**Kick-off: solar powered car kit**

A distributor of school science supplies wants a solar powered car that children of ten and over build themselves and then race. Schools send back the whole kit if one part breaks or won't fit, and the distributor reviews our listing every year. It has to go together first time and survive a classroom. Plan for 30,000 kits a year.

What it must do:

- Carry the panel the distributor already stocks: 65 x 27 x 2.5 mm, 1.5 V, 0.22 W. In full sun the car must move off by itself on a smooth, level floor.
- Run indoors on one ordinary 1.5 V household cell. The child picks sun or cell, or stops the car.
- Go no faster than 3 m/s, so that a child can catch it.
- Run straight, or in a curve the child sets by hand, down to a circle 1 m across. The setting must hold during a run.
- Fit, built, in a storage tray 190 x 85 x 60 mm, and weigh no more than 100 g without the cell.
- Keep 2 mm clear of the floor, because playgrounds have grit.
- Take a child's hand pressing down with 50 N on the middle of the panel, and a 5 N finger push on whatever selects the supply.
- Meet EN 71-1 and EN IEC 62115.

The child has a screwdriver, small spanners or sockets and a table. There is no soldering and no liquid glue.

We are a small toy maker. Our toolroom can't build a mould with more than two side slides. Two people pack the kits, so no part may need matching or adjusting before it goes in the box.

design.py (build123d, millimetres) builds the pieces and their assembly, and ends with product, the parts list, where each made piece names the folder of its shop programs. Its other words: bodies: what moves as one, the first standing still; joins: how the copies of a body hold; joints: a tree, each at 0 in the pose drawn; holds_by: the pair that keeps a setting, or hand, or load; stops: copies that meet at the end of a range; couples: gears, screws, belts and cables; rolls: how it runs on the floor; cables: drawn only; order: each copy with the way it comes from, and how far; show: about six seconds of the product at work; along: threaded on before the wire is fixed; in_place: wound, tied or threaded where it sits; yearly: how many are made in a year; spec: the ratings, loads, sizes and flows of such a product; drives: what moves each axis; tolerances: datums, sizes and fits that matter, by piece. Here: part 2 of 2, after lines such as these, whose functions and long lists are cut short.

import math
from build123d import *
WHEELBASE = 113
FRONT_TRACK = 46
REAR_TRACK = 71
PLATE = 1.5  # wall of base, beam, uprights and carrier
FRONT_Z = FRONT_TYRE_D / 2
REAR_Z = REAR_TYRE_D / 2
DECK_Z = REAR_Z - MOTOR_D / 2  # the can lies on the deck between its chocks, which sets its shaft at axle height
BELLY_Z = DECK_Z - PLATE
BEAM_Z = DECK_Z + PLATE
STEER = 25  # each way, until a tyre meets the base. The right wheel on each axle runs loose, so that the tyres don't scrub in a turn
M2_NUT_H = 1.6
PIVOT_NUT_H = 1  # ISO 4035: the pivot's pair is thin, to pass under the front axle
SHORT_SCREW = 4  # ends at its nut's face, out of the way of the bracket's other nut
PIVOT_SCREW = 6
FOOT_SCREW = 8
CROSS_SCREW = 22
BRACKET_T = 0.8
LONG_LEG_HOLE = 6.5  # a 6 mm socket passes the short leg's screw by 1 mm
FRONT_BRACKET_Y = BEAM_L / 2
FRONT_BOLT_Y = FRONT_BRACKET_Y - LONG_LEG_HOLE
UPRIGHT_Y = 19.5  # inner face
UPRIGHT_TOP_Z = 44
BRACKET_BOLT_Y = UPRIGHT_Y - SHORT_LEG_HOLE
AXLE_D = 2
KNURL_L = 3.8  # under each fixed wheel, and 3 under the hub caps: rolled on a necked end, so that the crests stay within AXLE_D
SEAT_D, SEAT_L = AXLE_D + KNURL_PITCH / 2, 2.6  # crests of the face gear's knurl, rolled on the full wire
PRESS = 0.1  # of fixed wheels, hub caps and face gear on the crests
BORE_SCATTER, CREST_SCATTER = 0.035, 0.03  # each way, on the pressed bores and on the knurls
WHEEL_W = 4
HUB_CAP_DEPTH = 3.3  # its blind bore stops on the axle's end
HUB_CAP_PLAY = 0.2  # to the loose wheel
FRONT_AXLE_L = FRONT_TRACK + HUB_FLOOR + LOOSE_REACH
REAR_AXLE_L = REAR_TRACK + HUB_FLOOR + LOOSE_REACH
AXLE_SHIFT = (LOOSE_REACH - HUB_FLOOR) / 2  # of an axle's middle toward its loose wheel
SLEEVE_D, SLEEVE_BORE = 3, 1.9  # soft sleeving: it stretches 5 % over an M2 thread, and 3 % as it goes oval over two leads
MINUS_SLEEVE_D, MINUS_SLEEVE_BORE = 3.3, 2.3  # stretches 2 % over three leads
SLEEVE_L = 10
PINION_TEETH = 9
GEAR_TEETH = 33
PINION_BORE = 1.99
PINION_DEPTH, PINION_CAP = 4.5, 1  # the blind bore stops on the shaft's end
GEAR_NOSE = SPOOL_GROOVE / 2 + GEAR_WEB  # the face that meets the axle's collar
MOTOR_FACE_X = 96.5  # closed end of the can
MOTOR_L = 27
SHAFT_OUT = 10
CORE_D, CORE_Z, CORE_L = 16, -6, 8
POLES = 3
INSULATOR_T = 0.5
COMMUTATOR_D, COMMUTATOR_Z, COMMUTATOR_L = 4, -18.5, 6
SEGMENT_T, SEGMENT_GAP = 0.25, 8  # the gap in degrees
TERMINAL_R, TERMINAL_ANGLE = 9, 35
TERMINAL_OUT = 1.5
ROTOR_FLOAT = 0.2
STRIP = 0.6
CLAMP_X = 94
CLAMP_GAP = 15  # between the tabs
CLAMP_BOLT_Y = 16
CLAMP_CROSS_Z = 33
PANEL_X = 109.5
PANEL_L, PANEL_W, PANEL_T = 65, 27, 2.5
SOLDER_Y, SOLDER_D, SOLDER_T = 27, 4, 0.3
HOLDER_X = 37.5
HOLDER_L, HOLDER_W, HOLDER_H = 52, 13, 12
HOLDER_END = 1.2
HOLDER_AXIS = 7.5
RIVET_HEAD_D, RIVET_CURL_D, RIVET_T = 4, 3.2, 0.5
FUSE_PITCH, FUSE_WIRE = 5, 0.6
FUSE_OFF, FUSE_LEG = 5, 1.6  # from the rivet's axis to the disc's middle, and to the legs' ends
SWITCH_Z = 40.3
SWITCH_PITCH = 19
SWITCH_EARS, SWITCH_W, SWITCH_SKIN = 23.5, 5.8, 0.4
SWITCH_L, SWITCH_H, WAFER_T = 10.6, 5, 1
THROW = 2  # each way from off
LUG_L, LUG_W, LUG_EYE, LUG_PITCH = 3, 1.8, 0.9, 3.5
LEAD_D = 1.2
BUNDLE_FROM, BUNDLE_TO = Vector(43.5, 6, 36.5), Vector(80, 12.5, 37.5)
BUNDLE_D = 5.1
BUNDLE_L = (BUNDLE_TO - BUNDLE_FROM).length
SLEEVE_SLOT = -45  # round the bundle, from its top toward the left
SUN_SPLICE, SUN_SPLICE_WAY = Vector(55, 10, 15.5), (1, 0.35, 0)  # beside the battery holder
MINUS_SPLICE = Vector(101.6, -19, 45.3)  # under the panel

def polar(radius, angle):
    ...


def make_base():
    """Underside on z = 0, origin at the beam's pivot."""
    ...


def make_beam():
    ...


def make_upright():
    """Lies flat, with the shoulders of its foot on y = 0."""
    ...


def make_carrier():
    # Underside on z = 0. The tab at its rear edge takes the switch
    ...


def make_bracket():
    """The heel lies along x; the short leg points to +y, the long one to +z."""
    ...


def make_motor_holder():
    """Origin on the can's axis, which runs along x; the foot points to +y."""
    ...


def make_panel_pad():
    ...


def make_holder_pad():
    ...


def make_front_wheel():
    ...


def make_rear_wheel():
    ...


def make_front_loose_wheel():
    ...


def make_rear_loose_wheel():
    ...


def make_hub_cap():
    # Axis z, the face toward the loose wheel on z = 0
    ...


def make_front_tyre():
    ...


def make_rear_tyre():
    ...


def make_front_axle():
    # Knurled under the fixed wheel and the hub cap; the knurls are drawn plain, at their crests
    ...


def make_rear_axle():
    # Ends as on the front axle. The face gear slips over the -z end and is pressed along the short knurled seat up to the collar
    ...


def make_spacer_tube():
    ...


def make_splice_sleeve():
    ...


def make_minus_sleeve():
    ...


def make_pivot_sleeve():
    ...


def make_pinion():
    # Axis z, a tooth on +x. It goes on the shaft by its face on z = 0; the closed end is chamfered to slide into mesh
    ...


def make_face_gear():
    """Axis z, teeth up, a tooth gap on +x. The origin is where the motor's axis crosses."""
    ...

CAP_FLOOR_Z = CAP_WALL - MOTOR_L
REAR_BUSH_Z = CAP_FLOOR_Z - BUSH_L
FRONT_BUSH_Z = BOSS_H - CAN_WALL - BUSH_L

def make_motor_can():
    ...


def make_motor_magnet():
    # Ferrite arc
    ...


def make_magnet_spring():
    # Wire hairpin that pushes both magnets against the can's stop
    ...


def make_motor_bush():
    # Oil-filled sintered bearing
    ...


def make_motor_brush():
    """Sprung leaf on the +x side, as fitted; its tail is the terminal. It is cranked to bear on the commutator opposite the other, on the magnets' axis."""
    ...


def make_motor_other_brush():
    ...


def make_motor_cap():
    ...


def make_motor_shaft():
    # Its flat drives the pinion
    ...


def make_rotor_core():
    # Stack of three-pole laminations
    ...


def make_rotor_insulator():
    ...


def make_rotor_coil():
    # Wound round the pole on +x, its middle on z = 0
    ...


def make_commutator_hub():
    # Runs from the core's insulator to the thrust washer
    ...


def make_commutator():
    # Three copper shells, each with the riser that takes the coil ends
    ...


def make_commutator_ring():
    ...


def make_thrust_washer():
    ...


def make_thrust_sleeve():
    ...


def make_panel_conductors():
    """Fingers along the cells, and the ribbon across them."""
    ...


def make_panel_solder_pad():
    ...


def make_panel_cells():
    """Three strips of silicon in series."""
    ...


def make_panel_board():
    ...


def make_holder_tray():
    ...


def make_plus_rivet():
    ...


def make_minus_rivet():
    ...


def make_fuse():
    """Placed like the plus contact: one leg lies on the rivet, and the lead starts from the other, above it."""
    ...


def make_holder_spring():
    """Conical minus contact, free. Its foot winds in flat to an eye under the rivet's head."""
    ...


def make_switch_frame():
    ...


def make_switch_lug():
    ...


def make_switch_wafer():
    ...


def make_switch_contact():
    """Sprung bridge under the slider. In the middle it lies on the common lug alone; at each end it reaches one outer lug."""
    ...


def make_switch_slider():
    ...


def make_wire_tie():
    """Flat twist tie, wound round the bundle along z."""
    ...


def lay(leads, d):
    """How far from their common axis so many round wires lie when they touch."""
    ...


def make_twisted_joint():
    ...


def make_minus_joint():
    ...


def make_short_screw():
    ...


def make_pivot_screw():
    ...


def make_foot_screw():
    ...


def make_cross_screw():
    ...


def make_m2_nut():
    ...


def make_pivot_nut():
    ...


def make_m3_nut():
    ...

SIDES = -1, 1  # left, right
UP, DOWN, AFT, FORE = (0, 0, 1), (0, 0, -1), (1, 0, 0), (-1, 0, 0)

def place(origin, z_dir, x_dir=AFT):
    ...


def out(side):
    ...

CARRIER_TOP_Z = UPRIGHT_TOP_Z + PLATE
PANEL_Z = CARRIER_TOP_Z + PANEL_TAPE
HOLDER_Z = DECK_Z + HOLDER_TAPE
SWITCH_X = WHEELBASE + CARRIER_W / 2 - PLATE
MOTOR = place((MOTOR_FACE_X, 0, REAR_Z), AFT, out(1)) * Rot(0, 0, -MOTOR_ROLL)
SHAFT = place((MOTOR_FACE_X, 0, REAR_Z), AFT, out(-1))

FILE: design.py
PANEL = Pos(PANEL_X, 0, PANEL_Z)
HOLDER = Pos(HOLDER_X, 0, HOLDER_Z)
SWITCH = place((SWITCH_X, 0, SWITCH_Z), AFT, out(1))
BUNDLE = place(BUNDLE_FROM, BUNDLE_TO - BUNDLE_FROM, (BUNDLE_TO - BUNDLE_FROM).cross(Vector(out(1))))
RIVETS = [place((HOLDER_X + end * HOLDER_L / 2, 0, HOLDER_Z + HOLDER_AXIS), (end, 0, 0), out(1)) for end in SIDES]
SPLICES = [
    BUNDLE * Pos(*polar((BUNDLE_D - SLEEVE_D) / 2, SLEEVE_SLOT), (BUNDLE_L - SLEEVE_L) / 2) * Rot(0, 0, SLEEVE_SLOT + 90),  # cell plus to the switch
    place(SUN_SPLICE, SUN_SPLICE_WAY, UP),  # panel plus to the switch
    place(MINUS_SPLICE, out(-1), DOWN),  # the three minus leads
]

# The twelve short screws: where the head bears, the way that it faces, and the grip to its nut
BOLTS = [
    *[((0, s * FRONT_BOLT_Y, BEAM_Z + BRACKET_T), UP, PLATE + BRACKET_T) for s in SIDES],  # 1, 2: brackets on the beam
    *[((WHEELBASE, s * BRACKET_BOLT_Y, BELLY_Z), DOWN, PLATE + BRACKET_T) for s in SIDES],  # 3, 4: foot brackets on the base
    *[((WHEELBASE, s * (UPRIGHT_Y + PLATE), DECK_Z + LONG_LEG_HOLE), out(s), PLATE + BRACKET_T) for s in SIDES],  # 5, 6: feet of the uprights
    *[((WHEELBASE, s * (UPRIGHT_Y + PLATE), UPRIGHT_TOP_Z - LONG_LEG_HOLE), out(s), PLATE + BRACKET_T) for s in SIDES],  # 7, 8: their tops
    *[((WHEELBASE, s * BRACKET_BOLT_Y, CARRIER_TOP_Z), UP, PLATE + BRACKET_T) for s in SIDES],  # 9, 10: carrier
    *[((SWITCH_X + PLATE, s * SWITCH_PITCH / 2, SWITCH_Z), AFT, PLATE + SWITCH_SKIN) for s in SIDES],  # 11, 12: switch
]
BOLT_PLACES = [place(at, way, UP if way == AFT else AFT) for at, way, _ in BOLTS]

if __name__ == "__main__":
    bracket, short_screw, m2_nut, m3_nut = make_bracket(), make_short_screw(), make_m2_nut(), make_m3_nut()
    assembly = Compound(children=[
        Pos(0, 0, BELLY_Z) * make_base(),  # Base-1
        Pos(0, 0, DECK_Z) * make_beam(),  # Beam-1
        *[place((WHEELBASE, s * UPRIGHT_Y, DECK_Z), out(s), (-s, 0, 0)) * make_upright() for s in SIDES],  # Upright
        Pos(WHEELBASE, 0, UPRIGHT_TOP_Z) * make_carrier(),  # Carrier-1
        *[place((0, s * FRONT_BRACKET_Y, BEAM_Z), out(-s), (s, 0, 0)) * bracket for s in SIDES],  # Bracket
        *[place((WHEELBASE, s * UPRIGHT_Y, DECK_Z), UP, (-s, 0, 0)) * bracket for s in SIDES],  # Bracket
        *[place((WHEELBASE, s * UPRIGHT_Y, UPRIGHT_TOP_Z), DOWN, (s, 0, 0)) * bracket for s in SIDES],  # Bracket
        *[at * short_screw for at in BOLT_PLACES],  # Short screw
        *[at * Pos(0, 0, -grip - M2_NUT_H) * m2_nut for at, (_, _, grip) in zip(BOLT_PLACES, BOLTS)],  # M2 nut
        place((0, 0, BELLY_Z), DOWN) * make_pivot_screw(),  # Pivot screw-1
        *[Pos(0, 0, BEAM_Z + k * PIVOT_NUT_H) * make_pivot_nut() for k in range(2)],  # Pivot nut
        Pos(0, 0, BEAM_Z + 2 * PIVOT_NUT_H) * make_pivot_sleeve(),  # Pivot sleeve-1
        place((0, 0, FRONT_Z), out(1)) * make_front_axle(),  # Front axle-1
        place((0, -FRONT_TRACK / 2, FRONT_Z), out(-1)) * make_front_wheel(),  # Front wheel-1
        place((0, FRONT_TRACK / 2, FRONT_Z), out(1)) * make_front_loose_wheel(),  # Front loose wheel-1
        *[place((0, s * FRONT_TRACK / 2, FRONT_Z), out(s)) * make_front_tyre() for s in SIDES],  # Front tyre
        place((WHEELBASE, 0, REAR_Z), out(1)) * make_rear_axle(),  # Rear axle-1
        place((WHEELBASE, 0, REAR_Z), out(1), FORE) * make_face_gear(),  # Face gear-1
        *[place((WHEELBASE, s * (UPRIGHT_Y + PLATE), REAR_Z), out(s)) * make_spacer_tube() for s in SIDES],  # Spacer tube
        place((WHEELBASE, -REAR_TRACK / 2, REAR_Z), out(-1)) * make_rear_wheel(),  # Rear wheel-1
        place((WHEELBASE, REAR_TRACK / 2, REAR_Z), out(1)) * make_rear_loose_wheel(),  # Rear loose wheel-1
        *[place((x, (track + WHEEL_W) / 2 + HUB_CAP_PLAY, z), out(1)) * make_hub_cap() for x, track, z in ((0, FRONT_TRACK, FRONT_Z), (WHEELBASE, REAR_TRACK, REAR_Z))],  # Hub cap
        *[place((WHEELBASE, s * REAR_TRACK / 2, REAR_Z), out(s)) * make_rear_tyre() for s in SIDES],  # Rear tyre
        *[place((CLAMP_X, 0, REAR_Z), UP, (s, 0, 0)) * make_motor_holder() for s in SIDES],  # Motor holder
        *[place((CLAMP_X, s * CLAMP_BOLT_Y, BELLY_Z), DOWN) * make_foot_screw() for s in SIDES],  # Foot screw
        *[Pos(CLAMP_X, s * CLAMP_BOLT_Y, DECK_Z + STRIP) * m3_nut for s in SIDES],  # M3 nut
        place((CLAMP_X, -CLAMP_GAP / 2 - STRIP, CLAMP_CROSS_Z), out(-1)) * make_cross_screw(),  # Cross screw-1
        place((CLAMP_X, CLAMP_GAP / 2 + STRIP, CLAMP_CROSS_Z), out(1)) * m3_nut,  # M3 nut-3
        MOTOR * make_motor_can(),  # Motor can-1
        MOTOR * make_motor_cap(),  # Motor cap-1
        *[MOTOR * Rot(0, 0, turn) * make_motor_magnet() for turn in (0, 180)],  # Motor magnet
        MOTOR * make_magnet_spring(),  # Magnet spring-1
        *[MOTOR * Pos(0, 0, z) * make_motor_bush() for z in (FRONT_BUSH_Z, REAR_BUSH_Z)],  # Motor bush
        MOTOR * make_motor_brush(),  # Minus brush-1
        MOTOR * make_motor_other_brush(),  # Plus brush-1
        SHAFT * make_motor_shaft(),  # Motor shaft-1
        MOTOR * Pos(0, 0, CORE_Z - CORE_L) * make_rotor_core(),  # Rotor core-1
        *[MOTOR * Pos(0, 0, z) * make_rotor_insulator() for z in (CORE_Z, CORE_Z - CORE_L - INSULATOR_T)],  # Rotor insulator
        *[MOTOR * Location((0, 0, CORE_Z - CORE_L / 2), (0, 0, k * 360 / POLES)) * make_rotor_coil() for k in range(POLES)],  # Rotor coil
        MOTOR * make_commutator_hub(),  # Commutator hub-1
        MOTOR * make_commutator(),  # Commutator-1
        MOTOR * Pos(0, 0, COMMUTATOR_Z - SEGMENT_T) * Rot(180, 0, 0) * make_commutator_ring(),  # Commutator ring-1
        MOTOR * Pos(0, 0, CAP_FLOOR_Z + ROTOR_FLOAT / 2) * make_thrust_washer(),  # Thrust washer-1
        MOTOR * Pos(0, 0, CORE_Z + INSULATOR_T) * make_thrust_sleeve(),  # Thrust sleeve-1
        SHAFT * Pos(0, 0, SHAFT_OUT - PINION_DEPTH) * make_pinion(),  # Pinion-1
        Pos(WHEELBASE, 0, CARRIER_TOP_Z) * make_panel_pad(),  # Panel pad-1
        PANEL * make_panel_board(),  # Solar panel board-1
        PANEL * make_panel_cells(),  # Solar cells-1
        PANEL * make_panel_conductors(),  # Solar panel conductors-1
        *[PANEL * Pos(0, s * SOLDER_Y, 0) * make_panel_solder_pad() for s in SIDES],  # Solder pad
        Pos(HOLDER_X, 0, DECK_Z) * make_holder_pad(),  # Holder pad-1
        HOLDER * make_holder_tray(),  # Battery holder tray-1
        RIVETS[0] * make_plus_rivet(),  # Battery plus contact-1
        RIVETS[1] * make_minus_rivet(),  # Battery minus contact-1
        RIVETS[0] * make_fuse(),  # Resettable fuse-1
        RIVETS[1] * Pos(0, 0, -HOLDER_END) * Rot(180, 0, 0) * make_holder_spring(),  # Battery spring-1
        SWITCH * make_switch_frame(),  # Switch frame-1
        SWITCH * make_switch_wafer(),  # Switch wafer-1
        *[SWITCH * Pos(k * LUG_PITCH, 0, 0) * make_switch_lug() for k in (-1, 0, 1)],  # Switch lug
        SWITCH * make_switch_slider(),  # Switch slider-1
        SWITCH * make_switch_contact(),  # Switch contact-1
        BUNDLE * make_wire_tie(),  # Wire tie-1
        *[at * make_twisted_joint() for at in SPLICES[:2]],  # Twisted joint
        *[at * make_splice_sleeve() for at in SPLICES[:2]],  # Splice sleeve
        SPLICES[2] * make_minus_joint(),  # Minus joint-1
        SPLICES[2] * make_minus_sleeve(),  # Minus sleeve-1
    ])


# ---------------------------------------------------------------- product


def point(at):
    return [round(v, 3) for v in at]


def bundled(slot):
    """A lead's way through the tie, so many degrees round the bundle from its top toward the left."""
    return [(BUNDLE * Pos(*polar((BUNDLE_D - LEAD_D) / 2, slot), k * BUNDLE_L / 4)).position for k in range(5)]


def splice(number, which, leads=2):
    """A lead's last straight, into the mouth of its sleeve."""
    return [(SPLICES[number - 1] * Pos(*polar(lay(leads, LEAD_D), 360 * which / leads), z)).position for z in (-LEAD_D, 0)]


def lead(colour, *points):
    points = [Vector(p) for p in points]
    legs = [(b - a).normalized() for a, b in zip(points, points[1:])]
    ways = [(a + b).normalized() for a, b in zip(legs[:1] + legs, legs + legs[-1:])]
    return {"d": LEAD_D, "finish": f"{colour} plastic", "through": [["frame", point(p), point(w)] for p, w in zip(points, ways)]}


def copies(name, *numbers):
    return [f"{name}-{n}" for n in numbers]


def put(names, way, travel):
    return {"put": names, "from": list(way), "travel": travel}


def bolt(*numbers):
    """Each screw goes in from its head's side, and its nut from the other."""
    return [step for n in numbers for step in (put([f"Short screw-{n}"], BOLTS[n - 1][1], 6), put([f"M2 nut-{n}"], [-v for v in BOLTS[n - 1][1]], 3))]


def wheel_steps(end, cap):
    """The fixed wheel goes on the left, the loose one on the right with its cap."""
    return [
        put([f"{end} wheel-1"], out(-1), 10), put([f"{end} tyre-1"], out(-1), 10),
        put([f"{end} loose wheel-1"], out(1), 10), put([f"{end} tyre-2"], out(1), 10), put([f"Hub cap-{cap}"], out(1), 10),
    ]


def held(scatter, *points):
    """Round faces, each by a point on its skin, that are held to their size within scatter each way."""
    return {"features": [{"at": point(at), "size": [-scatter, scatter]} for at in points]}


def made(folder, material, finish, **more):
    return {"folder": folder, "material": material, "finish": finish, **more}


def bought(unit, material, finish, grams, **more):
    return {"bought": unit, "material": material, "finish": finish, "grams": grams, **more}


MOTOR_UNIT = "small brushed DC motor 260, solar winding, 1.5 V, 4500 rpm, 0.35 A stalled, 2 mm shaft with flat"
PANEL_UNIT = "small solar panel 1.5 V 0.22 W, 65 x 27 x 2.5, epoxy"
HOLDER_UNIT = "low-sided battery holder 1 x AAA with riveted contacts and leads, 52 x 13 x 12, 1.5 V"
SWITCH_UNIT = "slide switch SPDT centre-off (ON-OFF-ON) with ears, holes 19 apart, 0.5 A 50 V, 2 mm each way"

STATOR = ["Motor can-1", "Motor cap-1", "Magnet spring-1", "Minus brush-1", "Plus brush-1", *copies("Motor magnet", 1, 2), *copies("Motor bush", 1, 2)]
ROTOR = ["Motor shaft-1", "Rotor core-1", "Commutator hub-1", "Commutator ring-1", "Thrust washer-1", "Thrust sleeve-1",
         *copies("Rotor insulator", 1, 2), *copies("Rotor coil", 1, 2, 3), "Commutator-1"]
SLIDER = ["Switch slider-1", "Switch contact-1"]
RATIO = GEAR_TEETH / PINION_TEETH

PLUS_BRUSH, MINUS_BRUSH = ((MOTOR * Pos(*polar(TERMINAL_R, 90 - s * TERMINAL_ANGLE), -MOTOR_L - TERMINAL_OUT)).position for s in SIDES)
CELL_FUSE = (RIVETS[0] * Pos(FUSE_LEG, -FUSE_PITCH, RIVET_T + FUSE_WIRE / 2)).position
MINUS_RIVET = (RIVETS[1] * Pos(1, 0, 0.7)).position
PLUS_PAD, MINUS_PAD = ((PANEL_X, s * SOLDER_Y, PANEL_Z - 0.7) for s in SIDES)
CELL_LUG, COMMON_LUG, SUN_LUG = ((SWITCH_X - SWITCH_H - LUG_L, k * LUG_PITCH, SWITCH_Z) for k in (-1, 0, 1))

product = {
    "name": "Solar dragster kit",
    "yearly": 30000,
    "pieces": {
        "Base": made("base", "ABS", "#e8d014 plastic"),
        "Beam": made("beam", "ABS", "#d02434 plastic"),
        "Upright": made("upright", "ABS", "#d02434 plastic"),
        "Carrier": made("carrier", "ABS", "#d02434 plastic"),
        "Bracket": made("bracket", "steel DC01", "nickel"),
        "Motor holder": made("motor_holder", "steel DC01", "blackened steel", flexible=True),
        "Front axle": made("front_axle", "bolt steel 23MnB4", "nickel"),
        "Rear axle": made("rear_axle", "bolt steel 23MnB4", "nickel"),
        "Front wheel": made("front_wheel", "PP", "white plastic"),
        "Rear wheel": made("rear_wheel", "PP", "white plastic"),
        "Front loose wheel": made("front_loose_wheel", "PP", "#d02434 plastic"),
        "Rear loose wheel": made("rear_loose_wheel", "PP", "#d02434 plastic"),
        "Hub cap": made("hub_cap", "PP", "#d02434 plastic"),
        "Front tyre": made("front_tyre", "rubber NR", "black rubber"),
        "Rear tyre": made("rear_tyre", "rubber NR", "black rubber"),
        "Pinion": made("pinion", "acetal (POM)", "white plastic"),
        "Face gear": made("face_gear", "PA6", "#d8c028 plastic"),
        "Spacer tube": made("spacer_tube", "PVC", "clear"),
        "Splice sleeve": made("splice_sleeve", "TPE", "clear", tube=SLEEVE_D),
        "Minus sleeve": made("minus_sleeve", "TPE", "clear", tube=MINUS_SLEEVE_D),
        "Pivot sleeve": made("pivot_sleeve", "TPE", "clear", tube=SLEEVE_D),
        "Panel pad": made("panel_pad", "foam", "white foam"),
        "Holder pad": made("holder_pad", "foam", "white foam"),
        "Short screw": {"bought": f"ISO7045 M2x{SHORT_SCREW}"},
        "Pivot screw": {"bought": f"ISO7045 M2x{PIVOT_SCREW}"},
        "Foot screw": {"bought": f"ISO7045 M3x{FOOT_SCREW}"},
        "Cross screw": {"bought": f"ISO7045 M3x{CROSS_SCREW}"},
        "M2 nut": {"bought": "ISO4032 M2"},
        "Pivot nut": {"bought": "ISO4035 M2"},
        "M3 nut": {"bought": "ISO4032 M3"},
        "Motor can": bought(MOTOR_UNIT, "steel", "zinc steel", 10.3),
        "Motor cap": bought(MOTOR_UNIT, "nylon", "#dcdce4 plastic", 1.1),
        "Motor magnet": bought(MOTOR_UNIT, "ferrite", "dark grey", 4.5),
        "Magnet spring": bought(MOTOR_UNIT, "spring steel", "steel", 0.12),
        "Motor bush": bought(MOTOR_UNIT, "sintered bronze", "bronze", 0.2),
        "Minus brush": bought(MOTOR_UNIT, "phosphor bronze", "brass", 0.04),
        "Plus brush": bought(MOTOR_UNIT, "phosphor bronze", "brass", 0.04),
        "Motor shaft": bought(MOTOR_UNIT, "steel", "steel", 0.95),
        "Rotor core": bought(MOTOR_UNIT, "electrical steel", "steel", 5.7),
        "Rotor insulator": bought(MOTOR_UNIT, "nylon", "#e89080 plastic", 0.05),
        "Rotor coil": bought(MOTOR_UNIT, "copper", "copper", 0.8),
        "Commutator hub": bought(MOTOR_UNIT, "nylon", "#807050 plastic", 0.12),
        "Commutator": bought(MOTOR_UNIT, "copper", "copper", 0.17),
        "Commutator ring": bought(MOTOR_UNIT, "fibre", "#a03028 plastic", 0.02),
        "Thrust washer": bought(MOTOR_UNIT, "nylon", "white plastic", 0.01),
        "Thrust sleeve": bought(MOTOR_UNIT, "brass", "brass", 0.38),
        "Solar panel board": bought(PANEL_UNIT, "fibreglass and epoxy", "#303838 plastic", 5.6),
        "Solar cells": bought(PANEL_UNIT, "silicon", "#565a6c plastic", 1),
        "Solar panel conductors": bought(PANEL_UNIT, "tinned copper", "tinned", 0.06),
        "Solder pad": bought(PANEL_UNIT, "tinned copper", "tinned", 0.03),
        "Battery holder tray": bought(HOLDER_UNIT, "ABS", "#303234 plastic", 2.3),
        "Battery plus contact": bought(HOLDER_UNIT, "brass, nickel plated", "nickel", 0.09),
        "Battery minus contact": bought(HOLDER_UNIT, "brass, nickel plated", "nickel", 0.1),
        "Battery spring": bought(HOLDER_UNIT, "spring steel, nickel plated", "nickel", 0.29, flexible=True),
        "Resettable fuse": bought("resettable fuse, 8 mm disc with two legs, holds 0.5 A, trips by 1 A", "conductive polymer, tinned copper", "#d8a020 plastic", 0.4),
        "Switch frame": bought(SWITCH_UNIT, "steel", "zinc steel", 0.68),
        "Switch wafer": bought(SWITCH_UNIT, "phenolic", "#805028 plastic", 0.06),
        "Switch lug": bought(SWITCH_UNIT, "brass", "tinned", 0.02),
        "Switch slider": bought(SWITCH_UNIT, "pom", "black plastic", 0.22),
        "Switch contact": bought(SWITCH_UNIT, "phosphor bronze", "brass", 0.03),
        "Wire tie": bought("twist tie 3.5 x 65, plastic-coated wire", "soft iron wire, pvc", "black plastic", 0.15, flexible=True),
        # The joints are no pieces of their own: the buyer twists them from the ends of the leads that come on the units
        "Twisted joint": bought("hook-up wire 28 AWG, PVC 1.2 mm: ends of two leads, twisted", "copper", "copper", 0.03, flexible=True),
        "Minus joint": bought("hook-up wire 28 AWG, PVC 1.2 mm: ends of three leads, twisted", "copper", "copper", 0.04, flexible=True),
    },
    "tolerances": {  # the press fits
        **{f"{end} wheel": held(BORE_SCATTER, ((AXLE_D - PRESS) / 2, 0, 0)) for end in ("Front", "Rear")},
        "Face gear": held(BORE_SCATTER, ((SEAT_D - PRESS) / 2, 0, GEAR_NOSE - SEAT_L / 2)),
        "Pinion": held(BORE_SCATTER, (-PINION_BORE / 2, 0, PINION_DEPTH / 2)),
        "Hub cap": held(BORE_SCATTER, ((AXLE_D - PRESS) / 2, 0, HUB_CAP_DEPTH - 1)),
        "Front axle": held(CREST_SCATTER, (AXLE_D / 2, 0, AXLE_SHIFT + (FRONT_AXLE_L - KNURL_L) / 2)),
        "Rear axle": held(CREST_SCATTER, (SEAT_D / 2, 0, GEAR_NOSE - SEAT_L / 2), *[(AXLE_D / 2, 0, AXLE_SHIFT + s * (REAR_AXLE_L - KNURL_L) / 2) for s in SIDES]),
    },
    "bodies": {
        "frame": ["Base-1"],
        "beam": ["Beam-1", *copies("Bracket", 1, 2), *copies("Short screw", 1, 2), *copies("M2 nut", 1, 2)],
        "front axle": ["Front axle-1", "Front wheel-1", "Front tyre-1", "Hub cap-1"],
        "loose front wheel": ["Front loose wheel-1", "Front tyre-2"],
        "rear axle": ["Rear axle-1", "Face gear-1", "Rear wheel-1", "Rear tyre-1", "Hub cap-2"],
        "loose rear wheel": ["Rear loose wheel-1", "Rear tyre-2"],
        "rotor": [*ROTOR, "Pinion-1"],
        "slider": SLIDER,
    },
    "joins": [
        *[[name, f"{end} axle-1", "press"] for end, cap in (("Front", 1), ("Rear", 2)) for name in (f"{end} wheel-1", f"Hub cap-{cap}")],
        *[[f"{end} tyre-{n}", f"{end} {kind}-1", "snap"] for end in ("Front", "Rear") for n, kind in ((1, "wheel"), (2, "loose wheel"))],  # stretched over the rim's lip
        ["Face gear-1", "Rear axle-1", "press"],
        ["Pinion-1", "Motor shaft-1", "press"],  # the pinion sits on a flat, the other hubs on knurls
        *[[holder, "Motor can-1", "clamp"] for holder in copies("Motor holder", 1, 2)],
        ["Pivot sleeve-1", "Pivot screw-1", "press"],
        *[[f"Splice sleeve-{n}", f"Twisted joint-{n}", "press"] for n in (1, 2)],  # each sleeve is stretched over the leads' insulation
        ["Minus sleeve-1", "Minus joint-1", "press"],
        ["Wire tie-1", "Splice sleeve-1", "tie"],  # the tie and the three splices hang on the leads
        ["Panel pad-1", "Carrier-1", "glue"],  # both pads are self-adhesive
        ["Solar panel board-1", "Panel pad-1", "glue"],
        ["Solar cells-1", "Solar panel board-1", "glue"],
        ["Solar panel conductors-1", "Solar cells-1", "glue"],
        ["Holder pad-1", "Base-1", "glue"],
        ["Battery holder tray-1", "Holder pad-1", "glue"],
        ["Resettable fuse-1", "Battery plus contact-1", "glue"],  # soldered by the maker
    ],
    "joints": [
        {"name": "rear axle", "type": "hinge", "on": "frame", "moves": "rear axle", "at": [WHEELBASE, 0, REAR_Z], "axis": [0, -1, 0]},
        {"name": "motor", "type": "hinge", "on": "frame", "moves": "rotor", "at": [MOTOR_FACE_X, 0, REAR_Z], "axis": [1, 0, 0]},
        {"name": "steering", "type": "hinge", "on": "frame", "moves": "beam", "at": [0, 0, DECK_Z], "axis": [0, 0, 1], "range": [-STEER, STEER], "holds_by": ["Beam-1", "Base-1"]},  # the pivot screw clamps them
        {"name": "front axle", "type": "hinge", "on": "beam", "moves": "front axle", "at": [0, 0, FRONT_Z], "axis": [0, -1, 0]},
        # The loose wheels turn with their axles on the straight, and on them in a curve
        {"name": "loose front wheel", "type": "hinge", "on": "front axle", "moves": "loose front wheel", "at": [0, FRONT_TRACK / 2, FRONT_Z], "axis": [0, -1, 0]},
        {"name": "loose rear wheel", "type": "hinge", "on": "rear axle", "moves": "loose rear wheel", "at": [WHEELBASE, REAR_TRACK / 2, REAR_Z], "axis": [0, -1, 0]},
        {"name": "switch", "type": "slide", "on": "frame", "moves": "slider", "at": [SWITCH_X, 0, SWITCH_Z], "axis": [0, 1, 0], "range": [-THROW, THROW]},  # cell, off, sun
    ],
    "stops": [
        {"joint": "steering", "at": STEER, "between": ["Front tyre-2", "Base-1"]},
        {"joint": "steering", "at": -STEER, "between": ["Front tyre-1", "Base-1"]},
        *[{"joint": "switch", "at": at, "between": ["Switch slider-1", "Switch frame-1"]} for at in (-THROW, THROW)],
    ],
    "couples": [{"follows": "motor", "drive": "rear axle", "ratio": RATIO, "between": ["Pinion-1", "Face gear-1"]}],
    # 0.4 mN m on the panel's 150 mA and 1 mN m stalled on the cell, through 33 : 9 at 80 %; 4500 rpm
    "drives": [{"joint": "rear axle", "by": ["Motor can-1", "Motor shaft-1"], "rated": 0.00115, "peak": 0.0029, "speed": 7360, "brake": False}],
    "rolls": {"along": [-1, 0, 0], "wheels": [["rear axle", "Rear tyre-1"], ["front axle", "Front tyre-1"]], "driven_by": "rear axle"},
    # Rails: solar panel, 1.5 V 0.15 A in full sun; AAA cell, 1.5 V 0.35 A with the motor stalled. The 28 AWG leads bear 1 A.
    # Motor: no driver. Its plus lead goes to the switch's common, which takes the panel's plus, the cell's, or in the middle (as drawn) neither: off cuts the drive.
    # All three minus leads meet in one twisted joint. The switch never joins panel and cell, so the cell is never charged.
    # The maker solders the leads to the units, and the motor's plus lead to the switch, before packing; the buyer solders nothing.
    # Each joint is a pigtail with one free end, and the tie binds its leads ahead of it, so that a pull on the bundle doesn't reach the twist.
    # A resettable fuse between the cell's plus contact and its lead holds 0.5 A and trips by 1 A, in case a wrong twist shorts the cell.
    # The kit has no brake, encoder, sensor or fan, and no lead crosses a joint.
    "cables": [
        lead("#d03040", CELL_FUSE, (9.8, 4.9, 19.5), (10.5, 8.2, 18.8), (13.2, 10.6, 17.9), (19.4, 11.5, 17.5), (30.8, 11.5, 19.9), (36.1, 10.5, 23), (36.9, 8.4, 29.5), (36.6, 5.9, 34.9), (39.3, 5.2, 37.8),
             *bundled(-5)[:2], *splice(1, 0)),  # cell plus
        lead("orange", CELL_LUG, (105, -2, 42.2), (99.6, 2.6, 42.7), (94.3, 8.1, 41.1), (87.6, 14.5, 40.3), *bundled(223)[::-1], (40.5, 7.4, 32.4), (38.5, 8.5, 27), (42.6, 8.5, 21.9), (49.8, 7.3, 20.5), (57.5, 6.4, 20.1),
             (60.3, 10.7, 20), (57.8, 14.8, 20.2), (50.2, 14.1, 20.9), (42.5, 12, 22.4), (38.2, 10.3, 27.1), (37.5, 8.9, 32.5), (40.5, 8.8, 36), *bundled(-75)[:2], *splice(1, 1)),  # switch to cell plus
        lead("#d03040", PLUS_PAD, (107.8, -25, 44.8), (107.3, -21.8, 42.7), (107.8, -16, 43), (108.3, -10.4, 42.3), (110.9, -0.5, 37.3), (113, 9.5, 29), (108, 14.5, 26.3), (101, 15.6, 27.9), (95.1, 15.8, 32.9), (87.6, 12.4, 39.5),
             *bundled(43)[::-1], (39.7, 2.1, 36.5), (34.3, 2.8, 29.4), (36.6, 4.8, 23), (43.5, 6.5, 18.8), (50, 8.3, 16.5), *splice(2, 0)),  # panel plus
        lead("yellow", SUN_LUG, (108.7, 4.9, 40.5), (104.9, 10.9, 41.7), (98.7, 14.9, 45), (94, 15.9, 42.8), (85.6, 13, 37.7), *bundled(115)[::-1],
             (39.9, 4, 33.8), (36.6, 5.6, 30.2), (34.8, 7.1, 25.5), (36.8, 7.5, 20.3), (42.5, 7.7, 16), (49, 8.3, 14.9), *splice(2, 1)),  # switch to panel plus
        lead("yellow", PLUS_BRUSH, (63, -1.3, 26.2), (55.5, 1, 24.3), (46.5, 2.5, 22.3), (39.5, 2.8, 24), (36.6, 2.4, 29.5), (39.8, 2.7, 34.8),
             *bundled(79), (87.2, 11.4, 38.8), (93.3, 7.7, 42.2), (100.5, 7.6, 42.5), (107, 1.5, 41), COMMON_LUG),  # motor plus
        lead("black", MINUS_RIVET, (66.1, 2.7, 18.2), (65.3, 4.3, 22.5), (60.5, 5, 24.8), (52, 5, 24.3), (43.3, 5, 23.8), (39.1, 4.7, 27.5), (39.7, 4.3, 31.8),
             *bundled(151), (85.7, 13.5, 36.5), (90, 18.8, 42.8), (96.7, 22.1, 45.1), (101.2, 20.1, 45.8), (102.4, 14, 46), (102.8, -5, 46), *splice(3, 1, 3)),  # cell minus
        lead("black", MINUS_BRUSH, (61, 8, 23.5), (51, 7.5, 23), (43.5, 6.8, 23.1), (38.3, 6.7, 27), (39.3, 5.6, 32.3), *bundled(187), (85.1, 14.3, 34.7), (89.5, 13, 30.7), (95, 12, 28.3),
             (101.8, 10.3, 28.2), (104.6, 3.4, 30.3), (105.2, -4.3, 31.2), (109.6, -11.5, 31), (110.1, -14.6, 35.9), (108.1, -13.7, 40.7), (103.4, -14.5, 43.6), *splice(3, 0, 3)),  # motor minus
        lead("black", MINUS_PAD, (104.6, 26.5, 46.2), (100.5, 22.7, 46.9), (100.7, 15.2, 46.4), (100.8, -5, 45.9), *splice(3, 2, 3)),  # panel minus
    ],
    "order": [
        {"put": ["Base-1"]},
        put(["Pivot screw-1"], DOWN, 10),
        put(["Beam-1"], UP, 10),
        put(["Pivot nut-1"], UP, 8),  # sets the steering's friction
        put(["Pivot nut-2"], UP, 8),  # locks the first
        put(copies("Bracket", 1, 2), UP, 10),
        *bolt(1, 2),
        put(["Pivot sleeve-1"], UP, 8),
        put(["Front axle-1"], out(-1), FRONT_AXLE_L),
        *wheel_steps("Front", 1),
        put(copies("Bracket", 3, 4), UP, 10),
        *bolt(3, 4),
        # The face gear is pressed home on the bare axle, away from the pinion; then the axle takes both uprights along into fork and mortises
        {"group": "rear axle", "steps": [{"put": ["Rear axle-1"]}, put(["Face gear-1"], out(-1), 40), *[put([f"Upright-{n}"], out(s), 20) for n, s in zip((1, 2), SIDES)]]},
        put(["@rear axle"], UP, 25),
        *bolt(5, 6),
        {"group": "motor", "steps": [{"put": STATOR + ROTOR}, put(["Pinion-1"], AFT, 8)]},  # with the shaft's other end on the bench
        put(["@motor"], FORE, 25),  # along the cradle into mesh, up to the stop
        *[put([f"Motor holder-{n}"], out(s), 20) for n, s in zip((1, 2), SIDES)],
        put(copies("Foot screw", 1, 2), DOWN, 10),
        put(["Cross screw-1"], out(-1), 25),
        put(["M3 nut-3"], out(1), 8),
        put(copies("M3 nut", 1, 2), UP, 8),  # last, once the holders have settled on the can
        {"group": "carrier", "steps": [
            {"put": ["Carrier-1"]},
            put(["Switch frame-1", "Switch wafer-1", *copies("Switch lug", 1, 2, 3), *SLIDER], FORE, 20),  # with its leads on
            *bolt(11, 12),
            put(copies("Bracket", 5, 6), DOWN, 10),
            *bolt(9, 10),
        ]},
        put(["@carrier"], UP, 15),
        *bolt(7, 8),
        put(["Panel pad-1"], UP, 8),
        put(["Solar panel board-1", "Solar panel conductors-1", "Solar cells-1", *copies("Solder pad", 1, 2)], UP, 10),
        put(["Holder pad-1"], UP, 8),
        {"group": "battery holder", "steps": [  # comes with its fuse soldered on
            {"put": ["Battery holder tray-1", "Battery spring-1", "Battery plus contact-1", "Battery minus contact-1"]},
            put(["Resettable fuse-1"], FORE, 10),
        ]},
        put(["@battery holder"], UP, 15),
        # The fixed wheel and the hub cap are pressed home against the axle's other end, so that the frame takes none of the force
        *[put([f"Spacer tube-{n}"], out(s), 20) for n, s in zip((1, 2), SIDES)],
        *wheel_steps("Rear", 2),
        {"put": [*copies("Twisted joint", 1, 2), "Minus joint-1"], "in_place": "wound"},
        *[put([name], point(Plane(at).z_dir), SLEEVE_L) for name, at in zip([*copies("Splice sleeve", 1, 2), "Minus sleeve-1"], SPLICES)],  # over the free end
        {"put": ["Wire tie-1"], "in_place": "wound"},
    ],
    "show": [
        {"move": {"steering": 18}, "seconds": 0.7},
        {"move": {"steering": -18}, "seconds": 1},
        {"move": {"steering": 0}, "seconds": 0.6},
        {"move": {"switch": THROW}, "seconds": 0.4},
        {"move": {"rear axle": 720}, "seconds": 3.5, "steady": True},
        {"move": {"switch": 0}, "seconds": 0.4},
    ],
    "spec": {
        "size": [170, 80, 50], "grams": 87, "volts": 1.5, "watts": 0.22,
        "loads": [  # it has no payload: a child's hand on the panel, and a finger on the switch
            {"on": "Solar panel board-1", "newtons": 50, "way": list(DOWN), "at": [WHEELBASE, 0, PANEL_Z + PANEL_T]},
            {"joint": "switch", "newtons": 5},
        ],
    },
}
